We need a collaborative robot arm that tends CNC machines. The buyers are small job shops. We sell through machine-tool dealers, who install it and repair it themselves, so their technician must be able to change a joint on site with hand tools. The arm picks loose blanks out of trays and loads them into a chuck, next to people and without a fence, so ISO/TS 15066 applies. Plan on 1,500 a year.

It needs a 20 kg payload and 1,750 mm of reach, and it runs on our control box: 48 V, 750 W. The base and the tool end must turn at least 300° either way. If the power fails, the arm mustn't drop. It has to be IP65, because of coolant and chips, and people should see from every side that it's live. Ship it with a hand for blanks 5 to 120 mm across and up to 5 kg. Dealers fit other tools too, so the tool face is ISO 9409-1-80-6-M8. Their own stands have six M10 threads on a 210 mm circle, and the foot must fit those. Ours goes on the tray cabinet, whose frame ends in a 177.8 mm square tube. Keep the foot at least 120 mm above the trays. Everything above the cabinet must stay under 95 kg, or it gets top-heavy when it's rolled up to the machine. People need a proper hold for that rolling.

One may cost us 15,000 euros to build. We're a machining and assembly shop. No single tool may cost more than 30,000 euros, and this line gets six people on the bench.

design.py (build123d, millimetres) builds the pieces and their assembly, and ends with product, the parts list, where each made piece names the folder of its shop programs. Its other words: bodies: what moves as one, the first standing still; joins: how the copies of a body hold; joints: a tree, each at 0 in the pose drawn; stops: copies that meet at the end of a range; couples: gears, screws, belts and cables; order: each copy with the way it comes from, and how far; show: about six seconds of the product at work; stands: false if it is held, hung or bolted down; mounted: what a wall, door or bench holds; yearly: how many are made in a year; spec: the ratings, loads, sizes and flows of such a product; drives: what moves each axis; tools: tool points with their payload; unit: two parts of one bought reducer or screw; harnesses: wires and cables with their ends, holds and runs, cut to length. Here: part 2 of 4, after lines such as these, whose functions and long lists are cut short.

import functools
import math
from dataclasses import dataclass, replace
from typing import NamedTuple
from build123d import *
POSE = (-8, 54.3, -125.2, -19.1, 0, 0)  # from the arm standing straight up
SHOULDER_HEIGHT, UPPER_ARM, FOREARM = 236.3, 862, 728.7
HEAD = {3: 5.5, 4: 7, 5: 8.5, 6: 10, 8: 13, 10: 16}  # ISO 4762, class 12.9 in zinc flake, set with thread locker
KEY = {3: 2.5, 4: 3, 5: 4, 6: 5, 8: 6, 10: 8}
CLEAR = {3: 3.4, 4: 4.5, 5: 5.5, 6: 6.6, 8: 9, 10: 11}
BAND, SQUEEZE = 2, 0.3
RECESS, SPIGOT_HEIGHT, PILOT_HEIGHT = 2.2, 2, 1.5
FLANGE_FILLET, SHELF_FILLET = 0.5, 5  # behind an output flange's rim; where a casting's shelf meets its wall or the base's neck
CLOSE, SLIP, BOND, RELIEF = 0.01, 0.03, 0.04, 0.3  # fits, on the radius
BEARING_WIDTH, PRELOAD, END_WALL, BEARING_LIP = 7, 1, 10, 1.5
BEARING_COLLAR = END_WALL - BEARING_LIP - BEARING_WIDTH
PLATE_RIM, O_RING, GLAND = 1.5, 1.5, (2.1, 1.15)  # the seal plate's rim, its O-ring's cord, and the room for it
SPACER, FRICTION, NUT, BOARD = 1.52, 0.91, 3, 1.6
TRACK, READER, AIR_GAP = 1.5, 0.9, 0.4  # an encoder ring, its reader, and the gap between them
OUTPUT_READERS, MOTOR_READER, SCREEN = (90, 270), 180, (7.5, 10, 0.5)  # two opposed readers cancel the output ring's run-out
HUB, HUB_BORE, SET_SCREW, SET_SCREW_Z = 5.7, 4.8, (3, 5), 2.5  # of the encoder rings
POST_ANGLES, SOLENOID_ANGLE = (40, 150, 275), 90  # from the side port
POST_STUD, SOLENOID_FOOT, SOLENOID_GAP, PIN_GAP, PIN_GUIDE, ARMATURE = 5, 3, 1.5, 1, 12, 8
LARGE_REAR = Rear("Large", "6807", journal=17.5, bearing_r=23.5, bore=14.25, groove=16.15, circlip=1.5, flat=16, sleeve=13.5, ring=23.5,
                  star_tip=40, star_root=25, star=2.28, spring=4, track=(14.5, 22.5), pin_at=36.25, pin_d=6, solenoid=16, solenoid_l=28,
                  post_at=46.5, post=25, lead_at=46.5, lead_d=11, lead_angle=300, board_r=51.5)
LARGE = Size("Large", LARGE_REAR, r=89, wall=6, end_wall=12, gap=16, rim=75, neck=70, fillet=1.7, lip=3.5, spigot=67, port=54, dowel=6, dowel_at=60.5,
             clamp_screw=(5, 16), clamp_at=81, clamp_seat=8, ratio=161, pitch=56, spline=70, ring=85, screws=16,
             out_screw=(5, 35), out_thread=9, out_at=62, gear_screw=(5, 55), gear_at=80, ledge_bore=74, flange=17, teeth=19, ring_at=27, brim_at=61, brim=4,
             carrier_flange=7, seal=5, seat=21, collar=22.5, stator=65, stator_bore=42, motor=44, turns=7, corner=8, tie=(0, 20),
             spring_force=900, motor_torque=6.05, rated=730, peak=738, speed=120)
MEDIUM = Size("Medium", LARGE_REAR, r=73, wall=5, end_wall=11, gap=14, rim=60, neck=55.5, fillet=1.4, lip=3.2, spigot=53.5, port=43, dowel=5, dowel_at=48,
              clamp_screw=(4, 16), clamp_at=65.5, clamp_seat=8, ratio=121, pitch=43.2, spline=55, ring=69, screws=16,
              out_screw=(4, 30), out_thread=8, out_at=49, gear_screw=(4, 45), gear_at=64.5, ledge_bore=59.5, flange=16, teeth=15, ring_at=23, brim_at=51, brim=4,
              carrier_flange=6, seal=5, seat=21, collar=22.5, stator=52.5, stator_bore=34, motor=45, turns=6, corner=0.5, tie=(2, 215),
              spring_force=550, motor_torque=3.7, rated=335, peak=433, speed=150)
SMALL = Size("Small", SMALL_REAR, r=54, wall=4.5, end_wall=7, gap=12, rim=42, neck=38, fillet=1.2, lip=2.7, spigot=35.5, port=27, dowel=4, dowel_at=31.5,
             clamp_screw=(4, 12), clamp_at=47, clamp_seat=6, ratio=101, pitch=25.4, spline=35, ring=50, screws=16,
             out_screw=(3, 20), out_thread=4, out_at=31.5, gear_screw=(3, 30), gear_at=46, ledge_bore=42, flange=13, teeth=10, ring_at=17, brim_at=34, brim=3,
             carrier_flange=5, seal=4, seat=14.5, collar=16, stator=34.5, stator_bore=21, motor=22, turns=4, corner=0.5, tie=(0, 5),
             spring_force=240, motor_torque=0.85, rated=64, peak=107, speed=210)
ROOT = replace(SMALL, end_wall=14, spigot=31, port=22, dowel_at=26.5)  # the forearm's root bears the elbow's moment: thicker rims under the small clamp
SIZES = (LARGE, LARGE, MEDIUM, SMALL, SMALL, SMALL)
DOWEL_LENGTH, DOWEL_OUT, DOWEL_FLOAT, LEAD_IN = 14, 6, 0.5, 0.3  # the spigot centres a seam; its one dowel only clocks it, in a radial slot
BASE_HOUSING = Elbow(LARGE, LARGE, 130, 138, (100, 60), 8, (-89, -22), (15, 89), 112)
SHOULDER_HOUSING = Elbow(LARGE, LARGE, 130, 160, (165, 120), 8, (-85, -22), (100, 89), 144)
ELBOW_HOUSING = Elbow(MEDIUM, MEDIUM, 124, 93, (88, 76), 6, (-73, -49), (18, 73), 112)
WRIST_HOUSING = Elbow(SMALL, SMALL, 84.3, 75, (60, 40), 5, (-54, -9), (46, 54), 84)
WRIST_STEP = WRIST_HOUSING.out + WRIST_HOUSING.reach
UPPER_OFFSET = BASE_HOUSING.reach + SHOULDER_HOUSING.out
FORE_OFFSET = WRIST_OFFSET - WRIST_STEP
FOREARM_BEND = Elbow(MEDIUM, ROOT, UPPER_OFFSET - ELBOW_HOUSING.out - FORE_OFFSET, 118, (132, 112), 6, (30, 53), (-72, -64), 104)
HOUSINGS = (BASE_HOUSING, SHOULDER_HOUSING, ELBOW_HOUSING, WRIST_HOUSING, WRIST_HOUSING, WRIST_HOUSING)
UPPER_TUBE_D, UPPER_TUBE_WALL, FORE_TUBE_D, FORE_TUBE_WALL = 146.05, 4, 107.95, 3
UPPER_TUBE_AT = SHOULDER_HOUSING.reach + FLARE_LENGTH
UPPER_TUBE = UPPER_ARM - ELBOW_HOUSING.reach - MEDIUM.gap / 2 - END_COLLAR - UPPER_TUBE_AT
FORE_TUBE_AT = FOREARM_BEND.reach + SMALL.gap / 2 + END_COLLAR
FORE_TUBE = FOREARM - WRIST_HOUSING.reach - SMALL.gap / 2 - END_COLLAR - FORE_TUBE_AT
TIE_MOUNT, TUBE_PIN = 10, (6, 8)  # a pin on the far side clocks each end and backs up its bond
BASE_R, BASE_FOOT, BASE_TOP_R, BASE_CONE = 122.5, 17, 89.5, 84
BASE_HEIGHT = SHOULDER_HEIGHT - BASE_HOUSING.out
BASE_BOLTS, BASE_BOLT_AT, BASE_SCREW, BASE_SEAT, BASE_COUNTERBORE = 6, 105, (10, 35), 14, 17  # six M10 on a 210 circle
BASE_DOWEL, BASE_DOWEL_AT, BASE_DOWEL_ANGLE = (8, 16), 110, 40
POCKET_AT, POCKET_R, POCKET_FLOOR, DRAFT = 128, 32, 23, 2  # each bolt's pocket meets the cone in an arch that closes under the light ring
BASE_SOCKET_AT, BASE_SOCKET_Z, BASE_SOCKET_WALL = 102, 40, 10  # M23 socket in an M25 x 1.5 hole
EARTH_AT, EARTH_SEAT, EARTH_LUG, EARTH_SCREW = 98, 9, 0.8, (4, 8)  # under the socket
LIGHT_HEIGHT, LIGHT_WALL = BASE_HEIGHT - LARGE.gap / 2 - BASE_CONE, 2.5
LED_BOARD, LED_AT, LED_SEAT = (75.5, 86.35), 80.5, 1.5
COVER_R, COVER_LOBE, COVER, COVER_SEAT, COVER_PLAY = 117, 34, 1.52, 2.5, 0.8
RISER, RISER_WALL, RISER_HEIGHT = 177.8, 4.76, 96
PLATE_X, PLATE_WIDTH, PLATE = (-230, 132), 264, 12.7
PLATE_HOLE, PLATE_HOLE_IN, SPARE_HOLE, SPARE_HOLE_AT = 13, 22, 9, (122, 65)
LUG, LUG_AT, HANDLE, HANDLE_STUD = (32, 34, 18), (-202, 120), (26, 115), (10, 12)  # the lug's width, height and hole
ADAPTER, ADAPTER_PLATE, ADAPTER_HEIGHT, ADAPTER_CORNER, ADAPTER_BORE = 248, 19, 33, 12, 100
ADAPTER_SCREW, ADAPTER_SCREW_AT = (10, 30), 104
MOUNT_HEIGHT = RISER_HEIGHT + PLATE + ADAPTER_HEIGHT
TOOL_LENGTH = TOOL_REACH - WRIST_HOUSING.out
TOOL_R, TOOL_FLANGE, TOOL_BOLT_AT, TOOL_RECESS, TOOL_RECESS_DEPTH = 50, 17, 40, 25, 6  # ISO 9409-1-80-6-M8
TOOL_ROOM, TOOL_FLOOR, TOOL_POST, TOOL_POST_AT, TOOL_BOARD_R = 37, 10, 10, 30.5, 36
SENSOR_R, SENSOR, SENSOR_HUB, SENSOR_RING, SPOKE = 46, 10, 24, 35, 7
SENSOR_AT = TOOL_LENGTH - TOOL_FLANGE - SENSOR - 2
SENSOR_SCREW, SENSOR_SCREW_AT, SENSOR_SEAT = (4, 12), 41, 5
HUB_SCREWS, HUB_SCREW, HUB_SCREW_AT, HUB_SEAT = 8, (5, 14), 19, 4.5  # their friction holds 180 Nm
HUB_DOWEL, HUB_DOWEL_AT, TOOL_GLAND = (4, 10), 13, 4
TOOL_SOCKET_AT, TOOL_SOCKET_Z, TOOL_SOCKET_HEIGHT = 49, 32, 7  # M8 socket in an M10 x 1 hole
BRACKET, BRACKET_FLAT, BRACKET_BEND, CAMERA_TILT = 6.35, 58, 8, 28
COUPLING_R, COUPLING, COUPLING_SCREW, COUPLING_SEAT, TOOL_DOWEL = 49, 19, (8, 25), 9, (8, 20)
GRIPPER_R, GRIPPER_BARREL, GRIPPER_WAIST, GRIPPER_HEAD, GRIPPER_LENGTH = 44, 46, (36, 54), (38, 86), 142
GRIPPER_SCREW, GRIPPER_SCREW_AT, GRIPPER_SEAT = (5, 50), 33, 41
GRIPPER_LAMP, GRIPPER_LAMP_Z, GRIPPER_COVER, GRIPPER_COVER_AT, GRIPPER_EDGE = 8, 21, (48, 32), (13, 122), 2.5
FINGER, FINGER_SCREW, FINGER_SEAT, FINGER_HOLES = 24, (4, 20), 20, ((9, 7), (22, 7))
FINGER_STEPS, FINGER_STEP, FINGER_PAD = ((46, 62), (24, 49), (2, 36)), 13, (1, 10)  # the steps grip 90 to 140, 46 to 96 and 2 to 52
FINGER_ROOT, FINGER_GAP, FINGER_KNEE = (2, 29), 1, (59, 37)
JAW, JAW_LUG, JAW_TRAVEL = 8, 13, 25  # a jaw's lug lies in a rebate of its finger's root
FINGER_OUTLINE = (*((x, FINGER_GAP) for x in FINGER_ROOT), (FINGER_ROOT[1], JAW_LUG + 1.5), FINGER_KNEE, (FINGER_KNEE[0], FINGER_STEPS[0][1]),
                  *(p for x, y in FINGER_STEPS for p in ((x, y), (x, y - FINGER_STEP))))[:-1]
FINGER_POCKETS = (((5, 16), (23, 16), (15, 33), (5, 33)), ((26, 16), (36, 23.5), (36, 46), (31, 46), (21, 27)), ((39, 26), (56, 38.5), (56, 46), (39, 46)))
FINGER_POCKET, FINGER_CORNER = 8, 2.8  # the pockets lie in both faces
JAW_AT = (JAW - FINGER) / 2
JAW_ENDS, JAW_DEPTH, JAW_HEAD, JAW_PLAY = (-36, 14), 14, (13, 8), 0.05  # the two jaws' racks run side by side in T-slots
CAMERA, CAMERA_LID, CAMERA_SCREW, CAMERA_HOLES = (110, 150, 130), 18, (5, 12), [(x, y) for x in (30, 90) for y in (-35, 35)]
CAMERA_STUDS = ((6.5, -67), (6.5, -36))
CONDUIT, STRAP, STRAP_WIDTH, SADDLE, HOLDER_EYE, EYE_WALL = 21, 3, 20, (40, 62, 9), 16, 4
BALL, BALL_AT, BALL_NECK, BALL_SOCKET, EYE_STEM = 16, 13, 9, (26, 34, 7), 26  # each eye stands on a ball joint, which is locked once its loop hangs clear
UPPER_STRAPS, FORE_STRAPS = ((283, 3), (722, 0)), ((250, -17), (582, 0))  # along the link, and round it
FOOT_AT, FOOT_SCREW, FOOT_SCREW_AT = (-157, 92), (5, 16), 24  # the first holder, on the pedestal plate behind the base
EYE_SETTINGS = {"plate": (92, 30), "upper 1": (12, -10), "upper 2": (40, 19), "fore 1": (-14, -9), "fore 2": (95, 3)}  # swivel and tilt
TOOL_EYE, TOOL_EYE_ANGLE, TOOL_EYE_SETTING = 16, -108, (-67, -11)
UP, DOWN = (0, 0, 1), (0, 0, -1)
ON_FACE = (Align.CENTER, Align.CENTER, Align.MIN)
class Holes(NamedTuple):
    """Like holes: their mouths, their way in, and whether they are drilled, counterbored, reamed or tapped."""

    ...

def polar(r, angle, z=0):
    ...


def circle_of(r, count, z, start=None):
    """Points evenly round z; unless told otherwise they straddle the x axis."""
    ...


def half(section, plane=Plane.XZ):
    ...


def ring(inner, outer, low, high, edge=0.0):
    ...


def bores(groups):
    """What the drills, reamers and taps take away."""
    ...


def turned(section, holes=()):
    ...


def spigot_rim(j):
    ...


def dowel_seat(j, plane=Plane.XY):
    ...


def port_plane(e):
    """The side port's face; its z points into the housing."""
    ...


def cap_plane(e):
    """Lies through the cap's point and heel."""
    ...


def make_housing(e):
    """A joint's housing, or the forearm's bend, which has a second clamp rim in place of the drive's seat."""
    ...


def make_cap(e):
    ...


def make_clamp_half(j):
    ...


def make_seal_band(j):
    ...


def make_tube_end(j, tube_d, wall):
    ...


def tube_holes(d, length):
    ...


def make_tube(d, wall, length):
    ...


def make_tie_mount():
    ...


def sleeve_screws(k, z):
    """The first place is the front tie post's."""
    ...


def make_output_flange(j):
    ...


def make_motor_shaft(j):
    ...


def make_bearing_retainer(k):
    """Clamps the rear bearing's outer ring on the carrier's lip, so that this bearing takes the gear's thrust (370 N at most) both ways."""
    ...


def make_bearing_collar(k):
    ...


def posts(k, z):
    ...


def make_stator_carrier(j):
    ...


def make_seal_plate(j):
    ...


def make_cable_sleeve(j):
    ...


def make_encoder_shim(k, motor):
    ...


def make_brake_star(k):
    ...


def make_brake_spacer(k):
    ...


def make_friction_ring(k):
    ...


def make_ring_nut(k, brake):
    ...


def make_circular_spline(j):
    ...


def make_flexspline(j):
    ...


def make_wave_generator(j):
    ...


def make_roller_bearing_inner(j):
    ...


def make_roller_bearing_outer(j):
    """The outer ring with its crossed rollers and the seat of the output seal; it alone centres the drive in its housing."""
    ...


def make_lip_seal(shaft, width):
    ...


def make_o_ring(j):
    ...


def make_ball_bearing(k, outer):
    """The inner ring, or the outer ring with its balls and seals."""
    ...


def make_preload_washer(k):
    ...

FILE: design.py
def make_stator(j):
    """Laminations with potted end turns."""
    core, turns, end = j.stator - BOND, j.stator - 1.5, j.stator_at + j.motor
    return turned([(j.stator_bore + 1.5, j.stator_at, 1), (turns, j.stator_at, 1), (turns, j.core_at), (core, j.core_at), (core, j.core_end, 0.4), (turns, j.core_end),
                   (turns, end), (j.stator_bore + 1.5, end, 1), (j.stator_bore + 1.5, j.core_end), (j.stator_bore, j.core_end), (j.stator_bore, j.core_at), (j.stator_bore + 1.5, j.core_at)])


def make_rotor(j):
    return turned(ring(j.seat, j.stator_bore - 0.6, j.core_at, j.core_end + 1, 0.3))


def make_circlip(k):
    with BuildPart() as clip:
        revolve(half(ring(k.groove, k.groove + 3.2, 0, k.circlip)), Axis.Z)
        Box(k.ring, 3, 2 * k.circlip, align=(Align.MIN, Align.CENTER, Align.CENTER), mode=Mode.SUBTRACT)
    return clip.part


def make_brake_spring(k):
    return turned(ring(k.stack + 0.3, k.ring - 1, 0, k.spring))


def make_encoder_ring(k):
    return turned(ring(*k.track, 0, TRACK, 0.3))


def make_reader_screen():
    """Lies under an output reader and keeps the motor ring's field from it."""
    with BuildPart() as screen:
        Box(*SCREEN, align=(Align.CENTER, Align.CENTER, Align.MAX))
    return screen.part


def make_sleeve_bush(k):
    bore = k.sleeve_bore - 0.8
    return turned([(bore, -5), (k.sleeve_bore, -5, 0.3), (k.sleeve_bore, 0), (k.sleeve_flat, 0), (k.sleeve_flat, 1.5, -0.8), (bore, 1.5, -1)])


def make_solenoid(k):
    """A spring-return solenoid whose foot stands outside the star."""
    low, wall = k.star_top + SOLENOID_GAP, k.star_tip + 1.5
    with BuildPart() as solenoid:
        with Locations((k.pin_at, 0, low)):
            Box(k.solenoid, k.solenoid, k.solenoid_l, align=ON_FACE)
        with Locations((wall, 0, 0)):
            Box(k.post_at + 2 - wall, k.solenoid, low + 8, align=(Align.MIN, Align.CENTER, Align.MIN))
        with BuildSketch():
            with Locations((k.foot[0][0], 0)):
                SlotCenterToCenter(2 * k.foot[0][1], 6.6, rotation=90)
            with Locations(*k.foot):
                Circle(CLEAR[3] / 2, mode=Mode.SUBTRACT)
        extrude(amount=SOLENOID_FOOT)
        with Locations((k.pin_at, 0, low)):
            Cylinder(k.pin_d / 2 + 0.05, PIN_GUIDE + 1, align=ON_FACE, mode=Mode.SUBTRACT)
        with Locations((k.pin_at, 0, low + PIN_GUIDE)):
            Cylinder(k.pin_d - 0.45, ARMATURE + k.stroke, align=ON_FACE, mode=Mode.SUBTRACT)
    return solenoid.part


def make_brake_pin(k):
    """The solenoid's plunger, pulled clear of the star."""
    neck = SOLENOID_GAP - PIN_GAP + PIN_GUIDE + k.stroke
    return turned([(0, 0), (k.pin_d / 2, 0, 0.4), (k.pin_d / 2, neck), (k.pin_d - 0.5, neck), (k.pin_d - 0.5, neck + ARMATURE), (0, neck + ARMATURE)])


def make_post(length, stud=POST_STUD):
    with BuildPart() as post:
        with BuildSketch():
            RegularPolygon(2.75, 6, major_radius=False)
        extrude(amount=length)
        Cylinder(1.5, stud, align=(Align.CENTER, Align.CENTER, Align.MAX))
        with Locations((0, 0, length)):
            Hole(1.5, 6)
    return post.part


@functools.cache
def make_screw(d, length):
    with BuildPart() as screw:
        revolve(half([(0, -length), (d / 2, -length, d / 10), (d / 2, 0), (HEAD[d] / 2, 0), (HEAD[d] / 2, d, d / 10), (0, d)]), Axis.Z)
        with BuildSketch(Plane.XY.offset(d)):
            RegularPolygon(KEY[d] / 2, 6, major_radius=False)
        extrude(amount=-0.55 * d, mode=Mode.SUBTRACT)
    return screw.part


def make_button_screw(d, length):
    with BuildPart() as screw:
        revolve(half([(0, -length), (d / 2, -length, 0.12 * d), (d / 2, 0), (0.95 * d, 0), (0.95 * d, 0.1 * d),
                      (0.7 * d, 0.42 * d, -0.8 * d), (0.4 * d, 0.55 * d), (0, 0.55 * d)]), Axis.Z)
        with BuildSketch(Plane.XY.offset(0.55 * d)):
            RegularPolygon(d / 3, 6, major_radius=False)
        extrude(amount=-0.35 * d, mode=Mode.SUBTRACT)
    return screw.part


def make_set_screw(d, length):
    with BuildPart() as screw:
        revolve(half([(0, -length), (d / 2, -length, 0.12 * d), (d / 2, 0), (0, 0)]), Axis.Z)
        with BuildSketch():
            RegularPolygon(d / 4, 6, major_radius=False)
        extrude(amount=-0.4 * length, mode=Mode.SUBTRACT)
    return screw.part


def make_dowel(d, length):
    return turned([(0, 0), (d / 2, 0, 0.4), (d / 2, length, 0.4), (0, length)])


# ================================================================ base and riser
def base_section():
    """The outside: foot, cone, the light ring's step, neck and clamp rim."""
    step = LARGE.r - LIGHT_WALL - 0.2
    top = [(p[0], BASE_HEIGHT - p[1], *p[2:]) for p in spigot_rim(LARGE)[-2::-1]]
    return [(LARGE.port, 0), (BASE_R, 0, 0.5), (BASE_R, BASE_FOOT + 1), (BASE_TOP_R, BASE_CONE), (step, BASE_CONE), (step, BASE_CONE + LED_SEAT, 0.4),
            (LARGE.neck, BASE_CONE + LED_SEAT, -SHELF_FILLET), *top]


def base_pockets(r=POCKET_R, floor=POCKET_FLOOR):
    rise = BASE_CONE + 4 - floor
    return [Solid.make_cone(r, r + rise * math.tan(math.radians(DRAFT)), rise, Plane(p, x_dir=p[:2])) for p in circle_of(POCKET_AT, BASE_BOLTS, floor)]


def cover_outline(play=0.0):
    with BuildSketch() as outline:
        Circle(COVER_R - play)
        with Locations(*circle_of(POCKET_AT, BASE_BOLTS, 0)):
            Circle(COVER_LOBE + play, mode=Mode.SUBTRACT)
    return outline.sketch


def make_base_cover():
    with BuildPart() as cover:
        extrude(cover_outline(COVER_PLAY), COVER)
    return cover.part


def base_room():
    """The hollow underside, with bosses behind the bolt pockets and the socket"""
    boss = BASE_SOCKET_AT - BASE_SOCKET_WALL
    with BuildPart() as hollow:
        revolve(half([(0, -3), (113, -3), (112, 18), (90, 63, -10), (62, 76, -5), (61, BASE_HEIGHT - 9, -2), (0, BASE_HEIGHT - 9)]), Axis.Z)
        add(base_pockets(POCKET_R + 6, -4), mode=Mode.SUBTRACT)
        with BuildSketch(Plane.XY.offset(BASE_CONE)), Locations((-boss - 20, 0)):
            Rectangle(43, 42)
        extrude(amount=-BASE_CONE - 4, taper=DRAFT, mode=Mode.SUBTRACT)
        loft([Pos(0, 0, -3) * cover_outline(-0.25), Pos(0, 0, COVER_SEAT) * cover_outline()], ruled=True)
    return hollow.part


def base_dowels(z):
    return circle_of(BASE_DOWEL_AT, 2, z, BASE_DOWEL_ANGLE)


def base_holes():
    return [Holes("flat", circle_of(BASE_BOLT_AT, BASE_BOLTS, POCKET_FLOOR), DOWN, BASE_COUNTERBORE, POCKET_FLOOR - BASE_SEAT),
            Holes("drill", circle_of(BASE_BOLT_AT, BASE_BOLTS, 0), UP, CLEAR[10], POCKET_FLOOR + 0.5),
            Holes("drill", [(-LED_AT, 0, BASE_CONE + LED_SEAT)], DOWN, 9.5, 22),
            dowel_seat(LARGE, Plane((0, 0, BASE_HEIGHT), x_dir=(1, 0, 0), z_dir=DOWN)),
            Holes("drill", base_dowels(0), UP, BASE_DOWEL[0] + 0.1, 8),
            Holes("flat", [(-EARTH_AT, 0, COVER_SEAT)], UP, 18, EARTH_SEAT - COVER_SEAT),
            Holes("tap", [(-EARTH_AT, 0, EARTH_SEAT)], UP, EARTH_SCREW[0], EARTH_SCREW[1] + 1),
            Holes("flat", [(-BASE_R, 0, BASE_SOCKET_Z)], (1, 0, 0), 32, BASE_R - BASE_SOCKET_AT),
            Holes("tap", [(-BASE_SOCKET_AT, 0, BASE_SOCKET_Z)], (1, 0, 0), 25, BASE_SOCKET_WALL + 4, 1.5)]


def make_base():
    with BuildPart() as base:
        revolve(half(base_section()), Axis.Z)
        add(base_room(), mode=Mode.SUBTRACT)
        add(base_pockets(), mode=Mode.SUBTRACT)
        add(bores(base_holes()), mode=Mode.SUBTRACT)
    return base.part


def light_ring_section():
    r, inner, under = LARGE.r, LARGE.r - LIGHT_WALL, LIGHT_HEIGHT - LIGHT_WALL
    return [(inner, 0), (r, 0), (r - 0.25, LIGHT_HEIGHT, 0.5), (LARGE.rim + 0.5, LIGHT_HEIGHT), (LARGE.rim + 0.6, under), (inner - 0.25, under, 0.8)]


def make_light_ring():
    return turned(light_ring_section())


def make_led_board():
    return turned(ring(*LED_BOARD, 0, BOARD))


def make_socket(thread, length, flange, barrel, height):
    """A round panel socket; its thread points to -z."""
    return turned([(0, -length), (thread / 2, -length, 0.5), (thread / 2, 0), (flange / 2, 0), (flange / 2, height / 4, 0.4), (barrel / 2, height / 4),
                   (barrel / 2, height, 0.4), (barrel / 2 - 1.2, height), (barrel / 2 - 1.2, height / 2), (0, height / 2)])


def adapter_screws(z):
    return [(x * ADAPTER_SCREW_AT, y * ADAPTER_SCREW_AT, z) for x, y in ((1, 1), (-1, 1), (-1, -1), (1, -1))]


def adapter_outline():
    a, b = ADAPTER / 2, ADAPTER / 2 - ADAPTER_CORNER
    return [(a, -b), (a, b), (b, a), (-b, a), (-a, b), (-a, -b), (-b, -a), (b, -a)]


def adapter_holes():
    return [Holes("drill", adapter_screws(ADAPTER_PLATE), DOWN, CLEAR[10], ADAPTER_PLATE + 0.5),
            Holes("tap", circle_of(BASE_BOLT_AT, BASE_BOLTS, ADAPTER_HEIGHT), DOWN, 10, BASE_SCREW[1] - BASE_SEAT + 3),
            Holes("ream", base_dowels(ADAPTER_HEIGHT), DOWN, BASE_DOWEL[0], 10)]


def make_adapter_plate():
    with BuildPart() as plate:
        with BuildSketch():
            Polygon(*adapter_outline(), align=None)
        extrude(amount=ADAPTER_PLATE)
        Cylinder(BASE_R, ADAPTER_HEIGHT, align=ON_FACE)
        Cylinder(ADAPTER_BORE / 2, ADAPTER_HEIGHT, align=ON_FACE, mode=Mode.SUBTRACT)
        add(bores(adapter_holes()), mode=Mode.SUBTRACT)
    return plate.part


def pedestal_holes():
    """The adapter's threads, the spare holes that it half hides, the conduit foot's threads, and three holes at the far end."""
    spare = [(x * a, y * b, PLATE) for a, b in (SPARE_HOLE_AT, SPARE_HOLE_AT[::-1]) for x in (1, -1) for y in (1, -1)]
    return [Holes("tap", adapter_screws(PLATE), DOWN, 10, PLATE + 3), Holes("drill", spare, DOWN, SPARE_HOLE, PLATE + 0.5), Holes("tap", foot_screws(PLATE), DOWN, FOOT_SCREW[0], PLATE + 2),
            Holes("drill", [(PLATE_X[0] + PLATE_HOLE_IN, side * (PLATE_WIDTH / 2 - PLATE_HOLE_IN), PLATE) for side in (1, 0, -1)], DOWN, PLATE_HOLE, PLATE + 0.5)]


def pedestal_blank():
    with BuildSketch() as blank:
        with Locations((sum(PLATE_X) / 2, 0)):
            RectangleRounded(PLATE_X[1] - PLATE_X[0], PLATE_WIDTH, 6)
        Circle(ADAPTER_BORE / 2, mode=Mode.SUBTRACT)
    return blank.sketch


def make_pedestal_plate():
    with BuildPart() as plate:
        extrude(pedestal_blank(), PLATE)
        add(bores(pedestal_holes()), mode=Mode.SUBTRACT)
    return plate.part


def lug_blank():
    width, height, drop = LUG
    with BuildSketch() as blank:
        with Locations((0, drop)):
            Rectangle(width, height, align=(Align.CENTER, Align.MAX))
        fillet(blank.vertices().group_by(Axis.Y)[0], 5)
    return blank.sketch


def lug_holes():
    return [Holes("tap", [(0, 0, PLATE)], DOWN, HANDLE_STUD[0], PLATE + 3)]


def make_handle_lug():
    with BuildPart() as lug:
        extrude(lug_blank(), PLATE)
        add(bores(lug_holes()), mode=Mode.SUBTRACT)
    return lug.part


def make_handle():
    (d, length), (thread, stud) = HANDLE, HANDLE_STUD
    return turned([(0, -stud), (thread / 2, -stud, 1), (thread / 2, 0), (d / 2 - 1, 0, 1), (d / 2 - 2.5, 0.2 * length, -60), (d / 2, 0.6 * length, -200),
                   (d / 2 - 1, length, -4), (0, length)])


def make_riser():
    with BuildPart() as riser:
        with BuildSketch():
            RectangleRounded(RISER, RISER, 2 * RISER_WALL)
            RectangleRounded(RISER - 2 * RISER_WALL, RISER - 2 * RISER_WALL, RISER_WALL, mode=Mode.SUBTRACT)
        extrude(amount=RISER_HEIGHT)
    return riser.part


# ================================================================ tool end
def tool_housing_section():
    end = TOOL_LENGTH - TOOL_FLANGE - 0.5
    groove = TOOL_LENGTH - TOOL_FLANGE - TOOL_GLAND
    collar = [(SMALL.r - 0.3, SMALL.gap / 2), (SMALL.r - 0.3, SMALL.gap / 2 + 1.5), (TOOL_R, SMALL.gap / 2 + 2)]  # for the band's lip
    return [*spigot_rim(SMALL), *collar, (TOOL_R, end, 0.3), (TOOL_R - 1, end), (TOOL_R - 1, groove), (SENSOR_R, groove, 0.5), (SENSOR_R, SENSOR_AT),
            (TOOL_ROOM, SENSOR_AT, 0.4), (TOOL_ROOM, TOOL_FLOOR), (SMALL.port, TOOL_FLOOR, 0.5)]


def tool_posts(z):
    return circle_of(TOOL_POST_AT, 3, z, 30)


def tool_housing_holes():
    return [dowel_seat(SMALL), Holes("tap", circle_of(SENSOR_SCREW_AT, 8, SENSOR_AT), DOWN, 4, SENSOR_SCREW[1] - SENSOR_SEAT + 1.5),
            Holes("tap", tool_posts(TOOL_FLOOR), DOWN, 3, POST_STUD + 1),
            Holes("flat", [(0, TOOL_R, TOOL_SOCKET_Z)], (0, -1, 0), 15, TOOL_R - TOOL_SOCKET_AT),
            Holes("tap", [(0, TOOL_SOCKET_AT, TOOL_SOCKET_Z)], (0, -1, 0), 10, TOOL_SOCKET_AT - TOOL_ROOM + 3, 1)]


def make_tool_housing():
    return turned(tool_housing_section(), tool_housing_holes())


def sensor_section():
    return [(6, 0, 0.4), (SENSOR_R - SLIP, 0, 0.6), (SENSOR_R - SLIP, SENSOR, 0.4), (SENSOR_HUB - 1, SENSOR), (SENSOR_HUB - 1, SENSOR + 2, 0.3),
            (9 - SLIP, SENSOR + 2), (9 - SLIP, SENSOR + 4, 0.4), (6, SENSOR + 4, 0.4)]


def sensor_windows():
    """Four windows leave the spokes that the gauges measure."""
    with BuildSketch() as windows:
        Circle(SENSOR_RING)
        Circle(SENSOR_HUB, mode=Mode.SUBTRACT)
        with PolarLocations(0, 2, angular_range=180):
            Rectangle(2 * SENSOR_R, SPOKE, mode=Mode.SUBTRACT)
        fillet(windows.vertices(), 4.5)
    return windows.sketch

def sensor_holes():
    return [Holes("flat", circle_of(SENSOR_SCREW_AT, 8, SENSOR), DOWN, 7.6, SENSOR - SENSOR_SEAT),
            Holes("drill", circle_of(SENSOR_SCREW_AT, 8, SENSOR_SEAT), DOWN, CLEAR[4], SENSOR_SEAT + 0.5),
            Holes("tap", circle_of(HUB_SCREW_AT, HUB_SCREWS, SENSOR + 2), DOWN, 5, SENSOR + 4),
            Holes("ream", [(HUB_DOWEL_AT, 0, SENSOR + 2)], DOWN, HUB_DOWEL[0], HUB_DOWEL[1] / 2)]


def make_sensor_body():
    with BuildPart() as sensor:
        revolve(half(sensor_section()), Axis.Z)
        extrude(sensor_windows(), SENSOR, mode=Mode.SUBTRACT)
        add(bores(sensor_holes()), mode=Mode.SUBTRACT)
    return sensor.part


def make_gauge_foil():
    with BuildPart() as foil:
        with BuildSketch():
            with PolarLocations(0, 2, angular_range=180):
                Rectangle(2 * SENSOR_RING - 2, SPOKE - 1)
            Circle(11)
        extrude(amount=-0.4)
    return foil.part


def tool_flange_section():
    floor = TOOL_FLANGE - TOOL_RECESS_DEPTH
    return [(0, 2.5), (9, 2.5), (9, 0, 0.5), (TOOL_R, 0, 0.3), (TOOL_R, TOOL_FLANGE, 1), (TOOL_RECESS, TOOL_FLANGE, 0.5), (TOOL_RECESS, floor), (0, floor)]


def tool_flange_holes():
    floor = TOOL_FLANGE - TOOL_RECESS_DEPTH
    return [Holes("tap", circle_of(TOOL_BOLT_AT, 6, TOOL_FLANGE), DOWN, 8, 11.6), Holes("ream", [(TOOL_BOLT_AT, 0, TOOL_FLANGE)], DOWN, 8, 8),
            Holes("ream", [(HUB_DOWEL_AT, 0, 0)], UP, HUB_DOWEL[0] + 2 * CLOSE, HUB_DOWEL[1] / 2 + 0.5),
            Holes("flat", circle_of(HUB_SCREW_AT, HUB_SCREWS, floor), DOWN, HEAD[5] + 1, floor - HUB_SEAT),
            Holes("drill", circle_of(HUB_SCREW_AT, HUB_SCREWS, HUB_SEAT), DOWN, CLEAR[5], HUB_SEAT + 0.5)]


def make_tool_flange():
    return turned(tool_flange_section(), tool_flange_holes())


def tool_seal_section():
    """A V-ring on the sensor's fixed rim. Its thin lip bears on the flange with under 1 N, so that the gauges hardly feel it."""
    bore, heel, tip = SENSOR_R - 0.2, SENSOR_R + 1.2, TOOL_R - 1.2
    return [(bore, 0), (heel, 0), (heel, 1.5), (tip, TOOL_GLAND - 0.1), (tip - 0.5, TOOL_GLAND + SQUEEZE), (heel - 0.4, 2), (bore, 2)]


def make_tool_seal():
    return turned(tool_seal_section())


def make_tool_board():
    with BuildPart() as board:
        with BuildSketch():
            Circle(TOOL_BOARD_R)
            Circle(7, mode=Mode.SUBTRACT)
            with Locations(*tool_posts(0)):
                Circle(1.6, mode=Mode.SUBTRACT)
        extrude(amount=BOARD)
    return board.part


# ================================================================ gripper, camera, conduit holders
def camera_plane():
    """The underside of the bracket's raised leg, where its bend ends."""
    return Plane(Pos(BRACKET_FLAT, 0, -BRACKET_BEND) * Rot(0, CAMERA_TILT, 0) * Pos(0, 0, BRACKET_BEND + BRACKET))


def bracket_foot():
    with BuildSketch() as foot:
        Circle(TOOL_R)
        Rectangle(BRACKET_FLAT, 2 * TOOL_R, align=(Align.MIN, Align.CENTER))
        Circle(TOOL_RECESS + 0.5, mode=Mode.SUBTRACT)
        with Locations(*circle_of(TOOL_BOLT_AT, 6, 0), (TOOL_BOLT_AT, 0)):
            Circle(CLEAR[8] / 2, mode=Mode.SUBTRACT)
    return foot.sketch


def bracket_leg(plane):
    with BuildSketch(plane) as leg:
        Rectangle(CAMERA[0], 2 * TOOL_R, align=(Align.MIN, Align.CENTER))
        fillet(leg.vertices().group_by(Axis.X)[-1], 6)
        with Locations(*CAMERA_HOLES):
            Circle(CLEAR[5] / 2, mode=Mode.SUBTRACT)
    return leg.sketch


def make_camera_bracket():
    with BuildPart() as bracket:
        extrude(bracket_foot(), BRACKET)
        revolve(bracket.faces().sort_by(Axis.X)[-1], Axis((BRACKET_FLAT, 0, -BRACKET_BEND), (0, 1, 0)), CAMERA_TILT)
        extrude(bracket_leg(camera_plane()), -BRACKET)
    return bracket.part


def coupling_section():
    low = -BRACKET - 4
    return [(18, low, 0.5), (TOOL_RECESS - SLIP, low, 0.6), (TOOL_RECESS - SLIP, 0), (COUPLING_R, 0, 0.5), (COUPLING_R, COUPLING, 1), (18, COUPLING, 0.5)]


def coupling_holes():
    return [Holes("flat", circle_of(TOOL_BOLT_AT, 6, COUPLING), DOWN, HEAD[8] + 1, COUPLING - COUPLING_SEAT),
            Holes("drill", circle_of(TOOL_BOLT_AT, 6, COUPLING_SEAT), DOWN, CLEAR[8], COUPLING_SEAT + 0.5),
            Holes("drill", [(TOOL_BOLT_AT, 0, COUPLING)], DOWN, 8.1, COUPLING + 0.5),
            Holes("tap", circle_of(GRIPPER_SCREW_AT, 4, COUPLING), DOWN, 5, GRIPPER_SCREW[1] - GRIPPER_SEAT + 2)]


def make_gripper_coupling():
    return turned(coupling_section(), coupling_holes())


def jaw_rack(play=0.0, travel=0):
    """The T-section bar that guides a jaw; with play and travel, its slot."""
    start, end = JAW_ENDS
    with BuildPart() as rack, Locations((JAW_AT, (start + end + travel) / 2, -JAW_DEPTH - play)):
        for width, height in (JAW_HEAD, (JAW, JAW_DEPTH + FINGER_GAP / 2)):
            Box(width + 2 * play, end - start + travel, height + 2 * play, align=ON_FACE)
    return rack.part


def make_gripper_body():
    with BuildPart() as body:
        revolve(half([(0, -3), (18 - SLIP, -3, 0.5), (18 - SLIP, 0), (GRIPPER_R, 0, 1), (GRIPPER_R, GRIPPER_BARREL, -15), (28, GRIPPER_BARREL + 24),
                      (0, GRIPPER_BARREL + 24)]), Axis.Z)
        with BuildSketch(Plane.XY.offset(GRIPPER_BARREL)):
            RectangleRounded(*GRIPPER_WAIST, 10)
        extrude(amount=60)
        with BuildSketch(Plane.YZ) as head:
            waist, wide = GRIPPER_WAIST[1] / 2 - 4, GRIPPER_HEAD[1] / 2
            Polygon((-waist, 88), (waist, 88), (wide, 104), (wide, GRIPPER_LENGTH), (-wide, GRIPPER_LENGTH), (-wide, 104), align=None)
            fillet(head.vertices().group_by(Axis.Y)[1], 18)
            fillet(head.vertices().group_by(Axis.Y)[-1], 3)
        block = extrude(amount=GRIPPER_HEAD[0] / 2, both=True, mode=Mode.PRIVATE).solid()
        add(block.fillet(GRIPPER_EDGE, block.edges().filter_by(Axis.X, reverse=True)))
        slot = jaw_rack(JAW_PLAY, JAW_TRAVEL)
        with Locations((0, 0, GRIPPER_LENGTH)), PolarLocations(0, 2):
            add(slot, mode=Mode.SUBTRACT)
        add(bores([Holes("drill", circle_of(GRIPPER_SCREW_AT, 4, 0), UP, CLEAR[5], GRIPPER_SEAT),
                   Holes("flat", circle_of(GRIPPER_SCREW_AT, 4, GRIPPER_SEAT), UP, 10, 32),
                   Holes("flat", [(-GRIPPER_R, 0, GRIPPER_LAMP_Z)], (1, 0, 0), GRIPPER_LAMP, 2),
                   Holes("flat", [polar(GRIPPER_R, 195, 7)], polar(-1, 195), 3.5, 1)]), mode=Mode.SUBTRACT)
        with Locations((0, 0, GRIPPER_SEAT)), PolarLocations(GRIPPER_SCREW_AT, 4, 45):  # the screws' heads stand in open pockets
            Box(GRIPPER_R, 10, 32, align=(Align.MIN, Align.CENTER, Align.MIN), mode=Mode.SUBTRACT)
        with BuildSketch(Plane.YZ.offset(-GRIPPER_HEAD[0] / 2)), Locations(GRIPPER_COVER_AT):
            RectangleRounded(*GRIPPER_COVER, 5)
            RectangleRounded(GRIPPER_COVER[0] - 2, GRIPPER_COVER[1] - 2, 4, mode=Mode.SUBTRACT)
        extrude(amount=1, mode=Mode.SUBTRACT)
    return body.part


def make_gripper_lamp():
    return turned([(0, -2), (GRIPPER_LAMP / 2, -2), (GRIPPER_LAMP / 2, 1, -1), (0, 1)])


def jaw_holes():
    return Holes("drill", [(JAW_AT + JAW / 2, y, z) for y, z in FINGER_HOLES], (-1, 0, 0), FINGER_SCREW[0], JAW)


def make_gripper_jaw():
    with BuildPart() as jaw:
        add(jaw_rack())
        with Locations((JAW_AT, sum(FINGER_ROOT) / 2, FINGER_GAP / 2)):
            Box(JAW, FINGER_ROOT[1] - FINGER_ROOT[0], JAW_LUG - FINGER_GAP / 2, align=ON_FACE)
        add(bores([jaw_holes()]), mode=Mode.SUBTRACT)
    return jaw.part


def finger_outline():
    with BuildSketch() as outline:
        Polygon(*FINGER_OUTLINE, align=None)
        tips = [outline.vertices().sort_by_distance((*p, 0))[0] for p in FINGER_STEPS]
        fillet([corner for corner in outline.vertices() if corner not in tips], FINGER_CORNER)
    return outline.sketch


def finger_pockets(z=0):
    with BuildSketch(Plane.XY.offset(z)) as pockets:
        for pocket in FINGER_POCKETS:
            Polygon(*pocket, align=None)
        fillet(pockets.vertices(), FINGER_CORNER)
    return pockets.sketch


def finger_rebate():
    """Runs right across the root."""
    with BuildSketch() as rebate, Locations((sum(FINGER_ROOT) / 2, 0)):
        SlotCenterToCenter(FINGER_ROOT[1], 2 * JAW_LUG)
    return rebate.sketch


def finger_holes():
    d = FINGER_SCREW[0]
    return [Holes("flat", [(x, y, FINGER) for x, y in FINGER_HOLES], DOWN, HEAD[d] + 1, FINGER - FINGER_SEAT),
            Holes("drill", [(x, y, FINGER_SEAT) for x, y in FINGER_HOLES], DOWN, CLEAR[d], FINGER_SEAT - JAW + 0.5)]


def make_finger():
    with BuildPart() as finger:
        extrude(finger_outline(), FINGER)
        for floor in (0, FINGER - FINGER_POCKET):
            extrude(finger_pockets(floor), FINGER_POCKET, dir=UP, mode=Mode.SUBTRACT)
        extrude(finger_rebate(), JAW, mode=Mode.SUBTRACT)
        add(bores(finger_holes()), mode=Mode.SUBTRACT)
    return finger.part


def make_finger_pad():
    with BuildPart() as pad:
        with BuildSketch():
            RectangleRounded(FINGER, FINGER_PAD[1], 1)
        extrude(amount=FINGER_PAD[0])
    return pad.part


def camera_holes():
    return Holes("tap", [(x, y, 0) for x, y in CAMERA_HOLES], UP, 5, 10)


def make_camera_back():
    with BuildPart() as back:
        with BuildSketch():
            RectangleRounded(*CAMERA[:2], 4, align=(Align.MIN, Align.CENTER))
        extrude(amount=CAMERA_LID)
        add(bores([camera_holes()]), mode=Mode.SUBTRACT)
        with Locations(*[Plane((x, side * CAMERA[1] / 2, CAMERA_LID / 2), z_dir=(0, side, 0)) for x in (48, 70) for side in (1, -1)]):
            Hole(2.5, 6)
    return back.part


def make_camera_case():
    with BuildPart() as case:
        with BuildSketch(Plane.XY.offset(CAMERA_LID)):
            RectangleRounded(*CAMERA[:2], 4, align=(Align.MIN, Align.CENTER))
        extrude(amount=CAMERA[2])
        with BuildSketch(Plane.XY.offset(CAMERA_LID + CAMERA[2])), Locations((CAMERA[0] / 2 - 12, 0)):  # the window
            RectangleRounded(60, CAMERA[1] - 24, 6)
        extrude(amount=-5, mode=Mode.SUBTRACT)
        with BuildSketch(Plane.XZ.offset(CAMERA[1] / 2)), Locations((28, CAMERA_LID + 75)):
            SlotOverall(62, 5, rotation=90)
        extrude(amount=-2, mode=Mode.SUBTRACT)
        with BuildSketch(Plane.XY.offset(CAMERA_LID + CAMERA[2])), Locations(*CAMERA_STUDS):
            Circle(5.5)
        extrude(amount=9, taper=10)
    return case.part


def make_camera_guard():
    front = CAMERA_LID + CAMERA[2]
    with BuildPart() as guard:
        with BuildSketch(Plane.XZ.offset(CAMERA[1] / 2 - 2)) as side:
            Polygon((CAMERA[0] - 34, front), (CAMERA[0] - 6, front), (CAMERA[0] - 8, front + 48), (CAMERA[0] - 22, front + 48), align=None)
            fillet(side.vertices().group_by(Axis.Y)[-1], 4)
        extrude(amount=-14)
    return guard.part


def saddle(sunk=0):
    """Stands along x, and carries the socket for an eye's ball."""
    with BuildPart() as seat:
        with BuildSketch(Plane.YZ.offset(-sunk)):
            RectangleRounded(*SADDLE[:2], 6)
        extrude(amount=SADDLE[2] + sunk)
        with BuildSketch(Plane.YZ.offset(SADDLE[2])):
            RectangleRounded(*BALL_SOCKET[:2], 8)
        extrude(amount=BALL_SOCKET[2], taper=14)
        with Locations((BALL_AT, 0)):
            Sphere(BALL / 2, rotation=(0, 90, 0), mode=Mode.SUBTRACT)
    return seat.part


def foot_screws(z):
    return [(FOOT_AT[0] + side * FOOT_SCREW_AT, FOOT_AT[1], z) for side in (1, -1)]


def make_conduit_foot():
    with BuildPart() as foot:
        add(saddle())
        with Locations(Plane.YZ), GridLocations(0, 2 * FOOT_SCREW_AT, 1, 2):
            Hole(CLEAR[FOOT_SCREW[0]] / 2)
    return foot.part


def make_strap(tube_d):
    """A strap with its saddle and its buckle."""
    r = tube_d / 2
    with BuildPart() as strap:
        Cylinder(r + STRAP, STRAP_WIDTH)
        add(Pos(r, 0) * saddle(5))
        with PolarLocations(r + 4, 1, -32):
            Box(8, 20, STRAP_WIDTH + 8)
        Cylinder(r, SADDLE[1], mode=Mode.SUBTRACT)
    return strap.part


def make_conduit_eye():
    """Grips the conduit's ribs; its stem ends in a ball."""
    with BuildPart() as holder:
        Cylinder(CONDUIT / 2 + EYE_WALL, HOLDER_EYE)
        with Locations(Plane.YZ.offset(-EYE_STEM)):
            Cylinder(BALL_NECK / 2, EYE_STEM, align=ON_FACE)
            Sphere(BALL / 2 - SLIP)
        Hole(CONDUIT / 2)
    return holder.part


def make_tool_strap():
    """A band round the gripper's coupling, with the conduit's last eye, which swivels on it."""
    with BuildPart() as strap:
        Cylinder(COUPLING_R + 2, COUPLING - 7)
        with Locations(TOOL_EYE_SEAT):
            Cylinder(CONDUIT / 2 + EYE_WALL, HOLDER_EYE)
            Cylinder(BALL_NECK / 2, TOOL_EYE - 1, rotation=(0, -90, 0), align=ON_FACE)
            Cylinder(CONDUIT / 2, HOLDER_EYE, mode=Mode.SUBTRACT)
        Cylinder(COUPLING_R, COUPLING, mode=Mode.SUBTRACT)
    return strap.part


# ================================================================ places
def frame(parent, origin, z_dir, x_dir):
    return parent * Plane(origin, x_dir=x_dir, z_dir=z_dir).location


def point(place, *xyz):
    return [round(v, 3) for v in (place * Pos(*xyz)).position]


def way(place, *xyz):
    return [round(v, 6) for v in (place * Pos(*xyz)).position - place.position]


FLIP, HALF_TURNS = Rot(180, 0, 0), [Rot(0, 0, 0), Rot(0, 0, 180)]
PEDESTAL, MOUNT = (Pos(0, 0, z) * Rot(0, 0, -90) for z in (RISER_HEIGHT, MOUNT_HEIGHT))
LINK_1 = MOUNT * Rot(0, 0, POSE[0])
LINK_2 = LINK_1 * Pos(0, -UPPER_OFFSET, SHOULDER_HEIGHT) * Rot(0, POSE[1], 0)
LINK_3 = LINK_2 * Pos(0, UPPER_OFFSET - FORE_OFFSET, UPPER_ARM) * Rot(0, POSE[2], 0)
LINK_4 = LINK_3 * Pos(0, -WRIST_STEP, FOREARM) * Rot(0, POSE[3], 0)
LINK_5 = LINK_4 * Pos(0, 0, WRIST_STEP) * Rot(0, 0, POSE[4])
SEATS = [  # each housing with its drive: the origin on the output face, x toward the side port
    frame(LINK_1, (0, 0, BASE_HEIGHT), UP, (0, -1, 0)),
    frame(LINK_2, (0, SHOULDER_HOUSING.out, 0), (0, -1, 0), UP),
    frame(LINK_2, (0, ELBOW_HOUSING.out, UPPER_ARM), (0, -1, 0), DOWN),
    frame(LINK_3, (0, -WRIST_HOUSING.out, FOREARM), (0, 1, 0), DOWN),
    frame(LINK_4, (0, 0, WRIST_HOUSING.out), DOWN, (0, 1, 0)),
    frame(LINK_5, (-WRIST_HOUSING.out, 0, 0), (1, 0, 0), DOWN),
]
BEND = frame(LINK_3, (0, -FOREARM_BEND.out, 0), (0, 1, 0), UP)
TOOL = SEATS[5] * Rot(0, 180, 0) * Rot(0, 0, POSE[5])
PORTS = [seat * port_plane(e).location * FLIP for seat, e in zip(SEATS, HOUSINGS)]
BEND_PORT = BEND * port_plane(FOREARM_BEND).location * FLIP
OUTPUTS = [MOUNT * Pos(0, 0, BASE_HEIGHT), PORTS[0], BEND * FLIP, PORTS[4], PORTS[5], TOOL * FLIP]
SEAMS = [  # the ten clamps, from the base outward; z points from the spigot into the recess
    (LARGE, OUTPUTS[0]), (LARGE, OUTPUTS[1]), (LARGE, PORTS[1]), (MEDIUM, PORTS[2]), (MEDIUM, OUTPUTS[2]),
    (ROOT, BEND_PORT), (SMALL, PORTS[3]), (SMALL, OUTPUTS[3]), (SMALL, OUTPUTS[4]), (SMALL, OUTPUTS[5]),
]
TUBE_SEAMS = (2, 3, 5, 6)
BACKS = [seat * Pos(0, 0, j.back) for seat, j in zip(SEATS, SIZES)]
TIES = [port * Pos(j.port, 0, j.tube_floor) for j, port in (SEAMS[n] for n in TUBE_SEAMS)]
TUBES = [(LINK_2 * Pos(0, 0, UPPER_TUBE_AT), UPPER_TUBE_D, UPPER_TUBE), (LINK_3 * Pos(0, 0, FORE_TUBE_AT), FORE_TUBE_D, FORE_TUBE)]
TUBE_PINS = [frame(place, mouth, (0, -1, 0), UP) for place, d, length in TUBES for mouth in tube_holes(d, length).mouths]
HANDLES = [frame(PEDESTAL, (LUG_AT[0], side * LUG_AT[1], -LUG[2]), (0, side, 0), (-side, 0, 0)) for side in (-1, 1)]
TOOL_FACE = TOOL * Pos(0, 0, TOOL_LENGTH)
GRIPPER = TOOL_FACE * Pos(0, 0, BRACKET + COUPLING)
JAWS = [GRIPPER * turn * Pos(0, 0, GRIPPER_LENGTH) for turn in HALF_TURNS]
CAMERA_SEAT = TOOL_FACE * camera_plane().location
STRAPS = [link * Pos(0, 0, along) * Rot(0, 0, angle) for link, straps in ((LINK_2, UPPER_STRAPS), (LINK_3, FORE_STRAPS)) for along, angle in straps]
TOOL_STRAP = TOOL_FACE * Pos(0, 0, BRACKET + 7) * Rot(0, 0, TOOL_EYE_ANGLE)
TOOL_EYE_SEAT = Pos(COUPLING_R + TOOL_EYE, 0, 0) * Rot(*TOOL_EYE_SETTING, 0)
FOOT = frame(PEDESTAL, (*FOOT_AT, PLATE), (-1, 0, 0), UP)
SADDLES = [FOOT, *(strap * Pos(tube_d / 2, 0) for strap, tube_d in zip(STRAPS, (UPPER_TUBE_D, UPPER_TUBE_D, FORE_TUBE_D, FORE_TUBE_D)))]
EYES = [seat * Pos(BALL_AT, 0) * Rot(*setting, 0) * Pos(EYE_STEM, 0) for seat, setting in zip(SADDLES, EYE_SETTINGS.values())]
BASE_SOCKET = frame(MOUNT, (-BASE_SOCKET_AT, 0, BASE_SOCKET_Z), (-1, 0, 0), UP)
TOOL_SOCKET = frame(TOOL, (0, TOOL_SOCKET_AT, TOOL_SOCKET_Z), (0, 1, 0), UP)


def copies(piece, frames, spots=(Pos(),)):
    return [place * spot * piece for place in frames for spot in spots]


def seats(j):
    return [place for place, size in zip(SEATS, SIZES) if size is j]


def outputs(j):
    return [place for place, size in zip(OUTPUTS, SIZES) if size is j]


def seams(j):
    return [place for size, place in SEAMS if size.name == j.name]


def backs(k):
    return [place for place, j in zip(BACKS, SIZES) if j.rear is k]


def levels(k, heights):
    return [place * Pos(0, 0, z) for place, j in zip(SEATS, SIZES) if j.rear is k for z in heights(j)]


def bearing_seats(k):
    return levels(k, lambda j: (j.front_bearing, j.rear_bearing))


def lift(*heights):
    return [Pos(0, 0, z) for z in heights]


def standing(points):
    return [Pos(*p) for p in points]


def output_screws(j):
    return [Pos(*p) * FLIP for p in circle_of(j.out_at, j.screws, j.out_seat)]


def gear_screws(j):
    return [Pos(*p) * FLIP for p in circle_of(j.gear_at, j.screws, j.ring_at)]


def clamp_screws(j):
    return [turn * Pos(j.clamp_at, j.clamp_seat, 0) * Rot(-90, 0, 0) for turn in HALF_TURNS]


def dowels(j):
    return [place * Pos(size.dowel_at, 0, SPIGOT_HEIGHT + DOWEL_OUT - DOWEL_LENGTH) for size, place in SEAMS if size.name == j.name]


def in_each_drive(points):
    return [seat * Pos(*p) for seat, j in zip(SEATS, SIZES) for p in points(j)]


def board_fixings(j):
    """The rear tie post's place, then the two screws'."""
    spots = posts(j.rear, j.back + j.rear.post + BOARD)
    return [spots.pop(j.tie[0]), *spots]


def sleeve_fixings(axis):
    return [OUTPUTS[axis] * Pos(*p) * FLIP for p in sleeve_screws(SIZES[axis].rear, 0)]


def hub_places(axis):
    """The motor encoder's hub and the output encoder's."""
    j = SIZES[axis]
    return BACKS[axis] * Pos(0, 0, j.rear.motor_hub), OUTPUTS[axis] * Pos(0, 0, j.back + j.rear.sleeve_end) * FLIP


def hubs(k, motor):
    return [hub_places(axis)[not motor] for axis, j in enumerate(SIZES) if j.rear is k]


def set_screws(axis):
    k, (motor, output) = SIZES[axis].rear, hub_places(axis)
    return [frame(place, (flat + SET_SCREW[1], 0, SET_SCREW_Z), (1, 0, 0), UP) for place, flat in (*((motor * turn, k.flat) for turn in HALF_TURNS), (output, k.sleeve_flat))]


if __name__ == "__main__":
    assembly = Compound(children=[
        Location() * make_riser(),  # Riser-1
        PEDESTAL * make_pedestal_plate(),  # Pedestal plate-1
        *copies(make_handle_lug(), HANDLES, lift(-PLATE)),  # Handle lug
        *copies(make_handle(), HANDLES),  # Handle
        PEDESTAL * Pos(0, 0, PLATE) * make_adapter_plate(),  # Adapter plate-1
        *copies(make_screw(*ADAPTER_SCREW), [PEDESTAL], standing(adapter_screws(PLATE + ADAPTER_PLATE))),  # Adapter screw
        *copies(make_dowel(*BASE_DOWEL), [MOUNT], standing(base_dowels(-10))),  # Base dowel
        MOUNT * make_base(),  # Base-1
        MOUNT * Pos(0, 0, COVER_SEAT - COVER) * make_base_cover(),  # Base cover-1
        *copies(make_screw(*BASE_SCREW), [MOUNT], standing(circle_of(BASE_BOLT_AT, BASE_BOLTS, BASE_SEAT))),  # Base screw
        BASE_SOCKET * make_socket(25, BASE_SOCKET_WALL, 30, 23, 22),  # Base socket-1
        MOUNT * Pos(-EARTH_AT, 0, EARTH_SEAT - EARTH_LUG) * FLIP * make_screw(*EARTH_SCREW),  # Earth screw-1
        MOUNT * Pos(0, 0, BASE_CONE + LED_SEAT) * make_led_board(),  # LED board-1
        MOUNT * Pos(0, 0, BASE_CONE) * make_light_ring(),  # Light ring-1
        SEATS[0] * make_housing(BASE_HOUSING),  # Base housing-1
        SEATS[1] * make_housing(SHOULDER_HOUSING),  # Shoulder housing-1
        SEATS[2] * make_housing(ELBOW_HOUSING),  # Elbow housing-1
        BEND * make_housing(FOREARM_BEND),  # Forearm bend-1
        *copies(make_housing(WRIST_HOUSING), seats(SMALL)),  # Wrist housing
        SEATS[0] * cap_plane(BASE_HOUSING).location * make_cap(BASE_HOUSING),  # Base cap-1
        SEATS[1] * cap_plane(SHOULDER_HOUSING).location * make_cap(SHOULDER_HOUSING),  # Shoulder cap-1
        SEATS[2] * cap_plane(ELBOW_HOUSING).location * make_cap(ELBOW_HOUSING),  # Elbow cap-1
        BEND * cap_plane(FOREARM_BEND).location * make_cap(FOREARM_BEND),  # Forearm cap-1
        *copies(make_cap(WRIST_HOUSING), seats(SMALL), [cap_plane(WRIST_HOUSING).location]),  # Wrist cap
        PORTS[1] * make_tube_end(LARGE, UPPER_TUBE_D, UPPER_TUBE_WALL),  # Upper arm flare-1
        TUBES[0][0] * make_tube(UPPER_TUBE_D, UPPER_TUBE_WALL, UPPER_TUBE),  # Upper arm tube-1
        PORTS[2] * make_tube_end(MEDIUM, UPPER_TUBE_D, UPPER_TUBE_WALL),  # Upper arm end-1
        TUBES[1][0] * make_tube(FORE_TUBE_D, FORE_TUBE_WALL, FORE_TUBE),  # Forearm tube-1
        BEND_PORT * make_tube_end(ROOT, FORE_TUBE_D, FORE_TUBE_WALL),  # Forearm root-1
        PORTS[3] * make_tube_end(SMALL, FORE_TUBE_D, FORE_TUBE_WALL),  # Forearm end-1
        *copies(make_dowel(*TUBE_PIN), TUBE_PINS),  # Tube pin
        *copies(make_tie_mount(), TIES),  # Tie mount
        *copies(make_output_flange(LARGE), outputs(LARGE)),  # Large output flange
        *copies(make_circular_spline(LARGE), outputs(LARGE)),  # Large circular spline
        *copies(make_roller_bearing_inner(LARGE), outputs(LARGE)),  # Large roller bearing inner ring
        *copies(make_roller_bearing_outer(LARGE), seats(LARGE)),  # Large roller bearing outer ring
        *copies(make_lip_seal(LARGE.spline, LARGE.seal), seats(LARGE), lift(LARGE.ring_at)),  # Large output seal
        *copies(make_flexspline(LARGE), seats(LARGE)),  # Large flexspline
        *copies(make_wave_generator(LARGE), seats(LARGE)),  # Large wave generator
        *copies(make_motor_shaft(LARGE), seats(LARGE)),  # Large motor shaft
        *copies(make_seal_plate(LARGE), seats(LARGE)),  # Large seal plate
        *copies(make_o_ring(LARGE), seats(LARGE), lift(LARGE.carrier_at + PLATE_RIM + GLAND[1] / 2)),  # Large O-ring
        *copies(make_lip_seal(LARGE.collar, LARGE.seal), seats(LARGE), lift(LARGE.carrier_at)),  # Large shaft seal
        *copies(make_rotor(LARGE), seats(LARGE)),  # Large rotor

        *copies(make_stator(LARGE), seats(LARGE)),  # Large stator
        *copies(make_stator_carrier(LARGE), seats(LARGE)),  # Large stator carrier
        *copies(make_cable_sleeve(LARGE), outputs(LARGE)),  # Large cable sleeve
        *copies(make_screw(*LARGE.out_screw), outputs(LARGE), output_screws(LARGE)),  # Large output screw
        *copies(make_screw(*LARGE.gear_screw), seats(LARGE), gear_screws(LARGE)),  # Large gear screw
        *copies(make_clamp_half(LARGE), seams(LARGE), HALF_TURNS),  # Large clamp half
        *copies(make_screw(*LARGE.clamp_screw), seams(LARGE), clamp_screws(LARGE)),  # Large clamp screw
        *copies(make_dowel(LARGE.dowel, DOWEL_LENGTH), dowels(LARGE)),  # Large dowel
        *copies(make_seal_band(LARGE), seams(LARGE)),  # Large seal band
        *copies(make_output_flange(MEDIUM), outputs(MEDIUM)),  # Medium output flange
        *copies(make_circular_spline(MEDIUM), outputs(MEDIUM)),  # Medium circular spline
        *copies(make_roller_bearing_inner(MEDIUM), outputs(MEDIUM)),  # Medium roller bearing inner ring
        *copies(make_roller_bearing_outer(MEDIUM), seats(MEDIUM)),  # Medium roller bearing outer ring
        *copies(make_lip_seal(MEDIUM.spline, MEDIUM.seal), seats(MEDIUM), lift(MEDIUM.ring_at)),  # Medium output seal
        *copies(make_flexspline(MEDIUM), seats(MEDIUM)),  # Medium flexspline
        *copies(make_wave_generator(MEDIUM), seats(MEDIUM)),  # Medium wave generator
        *copies(make_motor_shaft(MEDIUM), seats(MEDIUM)),  # Medium motor shaft
        *copies(make_seal_plate(MEDIUM), seats(MEDIUM)),  # Medium seal plate
        *copies(make_o_ring(MEDIUM), seats(MEDIUM), lift(MEDIUM.carrier_at + PLATE_RIM + GLAND[1] / 2)),  # Medium O-ring
        *copies(make_lip_seal(MEDIUM.collar, MEDIUM.seal), seats(MEDIUM), lift(MEDIUM.carrier_at)),  # Medium shaft seal
        *copies(make_rotor(MEDIUM), seats(MEDIUM)),  # Medium rotor
        *copies(make_stator(MEDIUM), seats(MEDIUM)),  # Medium stator
        *copies(make_stator_carrier(MEDIUM), seats(MEDIUM)),  # Medium stator carrier
        *copies(make_cable_sleeve(MEDIUM), outputs(MEDIUM)),  # Medium cable sleeve
        *copies(make_screw(*MEDIUM.out_screw), outputs(MEDIUM), output_screws(MEDIUM)),  # Medium output screw
        *copies(make_screw(*MEDIUM.gear_screw), seats(MEDIUM), gear_screws(MEDIUM)),  # Medium gear screw
        *copies(make_clamp_half(MEDIUM), seams(MEDIUM), HALF_TURNS),  # Medium clamp half
        *copies(make_screw(*MEDIUM.clamp_screw), seams(MEDIUM), clamp_screws(MEDIUM)),  # Medium clamp screw
        *copies(make_dowel(MEDIUM.dowel, DOWEL_LENGTH), dowels(MEDIUM)),  # Medium dowel
        *copies(make_seal_band(MEDIUM), seams(MEDIUM)),  # Medium seal band
        *copies(make_output_flange(SMALL), outputs(SMALL)),  # Small output flange
        *copies(make_circular_spline(SMALL), outputs(SMALL)),  # Small circular spline
        *copies(make_roller_bearing_inner(SMALL), outputs(SMALL)),  # Small roller bearing inner ring
        *copies(make_roller_bearing_outer(SMALL), seats(SMALL)),  # Small roller bearing outer ring
        *copies(make_lip_seal(SMALL.spline, SMALL.seal), seats(SMALL), lift(SMALL.ring_at)),  # Small output seal
        *copies(make_flexspline(SMALL), seats(SMALL)),  # Small flexspline
        *copies(make_wave_generator(SMALL), seats(SMALL)),  # Small wave generator
        *copies(make_motor_shaft(SMALL), seats(SMALL)),  # Small motor shaft
        *copies(make_seal_plate(SMALL), seats(SMALL)),  # Small seal plate
        *copies(make_o_ring(SMALL), seats(SMALL), lift(SMALL.carrier_at + PLATE_RIM + GLAND[1] / 2)),  # Small O-ring
        *copies(make_lip_seal(SMALL.collar, SMALL.seal), seats(SMALL), lift(SMALL.carrier_at)),  # Small shaft seal
        *copies(make_rotor(SMALL), seats(SMALL)),  # Small rotor
        *copies(make_stator(SMALL), seats(SMALL)),  # Small stator
        *copies(make_stator_carrier(SMALL), seats(SMALL)),  # Small stator carrier
        *copies(make_cable_sleeve(SMALL), outputs(SMALL)),  # Small cable sleeve
        *copies(make_screw(*SMALL.out_screw), outputs(SMALL), output_screws(SMALL)),  # Small output screw
        *copies(make_screw(*SMALL.gear_screw), seats(SMALL), gear_screws(SMALL)),  # Small gear screw
        *copies(make_clamp_half(SMALL), seams(SMALL), HALF_TURNS),  # Small clamp half
        *copies(make_screw(*SMALL.clamp_screw), seams(SMALL), clamp_screws(SMALL)),  # Small clamp screw
        *copies(make_dowel(SMALL.dowel, DOWEL_LENGTH), dowels(SMALL)),  # Small dowel
        *copies(make_seal_band(SMALL), seams(SMALL)),  # Small seal band
        *copies(make_ball_bearing(LARGE_REAR, False), bearing_seats(LARGE_REAR)),  # Large ball bearing inner ring
        *copies(make_ball_bearing(LARGE_REAR, True), bearing_seats(LARGE_REAR)),  # Large ball bearing outer ring
        *copies(make_preload_washer(LARGE_REAR), levels(LARGE_REAR, lambda j: [j.front_bearing - PRELOAD])),  # Large preload washer
        *copies(make_ring_nut(LARGE_REAR, False), levels(LARGE_REAR, lambda j: [j.cam_face - NUT])),  # Large generator nut
        *copies(make_bearing_retainer(LARGE_REAR), backs(LARGE_REAR), lift(-BEARING_COLLAR)),  # Large bearing retainer
        *copies(make_bearing_collar(LARGE_REAR), backs(LARGE_REAR), lift(-BEARING_COLLAR)),  # Large bearing collar
        *copies(make_circlip(LARGE_REAR), backs(LARGE_REAR)),  # Large circlip
        *copies(make_brake_spacer(LARGE_REAR), backs(LARGE_REAR), lift(LARGE_REAR.circlip, LARGE_REAR.spring_at - SPACER)),  # Large brake spacer
        *copies(make_friction_ring(LARGE_REAR), backs(LARGE_REAR), lift(LARGE_REAR.star_at - FRICTION, LARGE_REAR.star_top)),  # Large friction ring
        *copies(make_brake_star(LARGE_REAR), backs(LARGE_REAR), lift(LARGE_REAR.star_at)),  # Large brake star
        *copies(make_brake_spring(LARGE_REAR), seats(LARGE), lift(LARGE.back + LARGE_REAR.spring_at)),  # Large brake spring
        *copies(make_brake_spring(LARGE_REAR), seats(MEDIUM), lift(MEDIUM.back + LARGE_REAR.spring_at)),  # Medium brake spring
        *copies(make_ring_nut(LARGE_REAR, True), backs(LARGE_REAR), lift(LARGE_REAR.nut_at)),  # Large brake nut
        *copies(make_solenoid(LARGE_REAR), backs(LARGE_REAR), [Rot(0, 0, SOLENOID_ANGLE)]),  # Large solenoid
        *copies(make_brake_pin(LARGE_REAR), backs(LARGE_REAR), standing([polar(LARGE_REAR.pin_at, SOLENOID_ANGLE, LARGE_REAR.star_top + PIN_GAP)])),  # Large brake pin
        *copies(make_encoder_shim(LARGE_REAR, True), backs(LARGE_REAR), lift(LARGE_REAR.shaft_end)),  # Large motor encoder shim
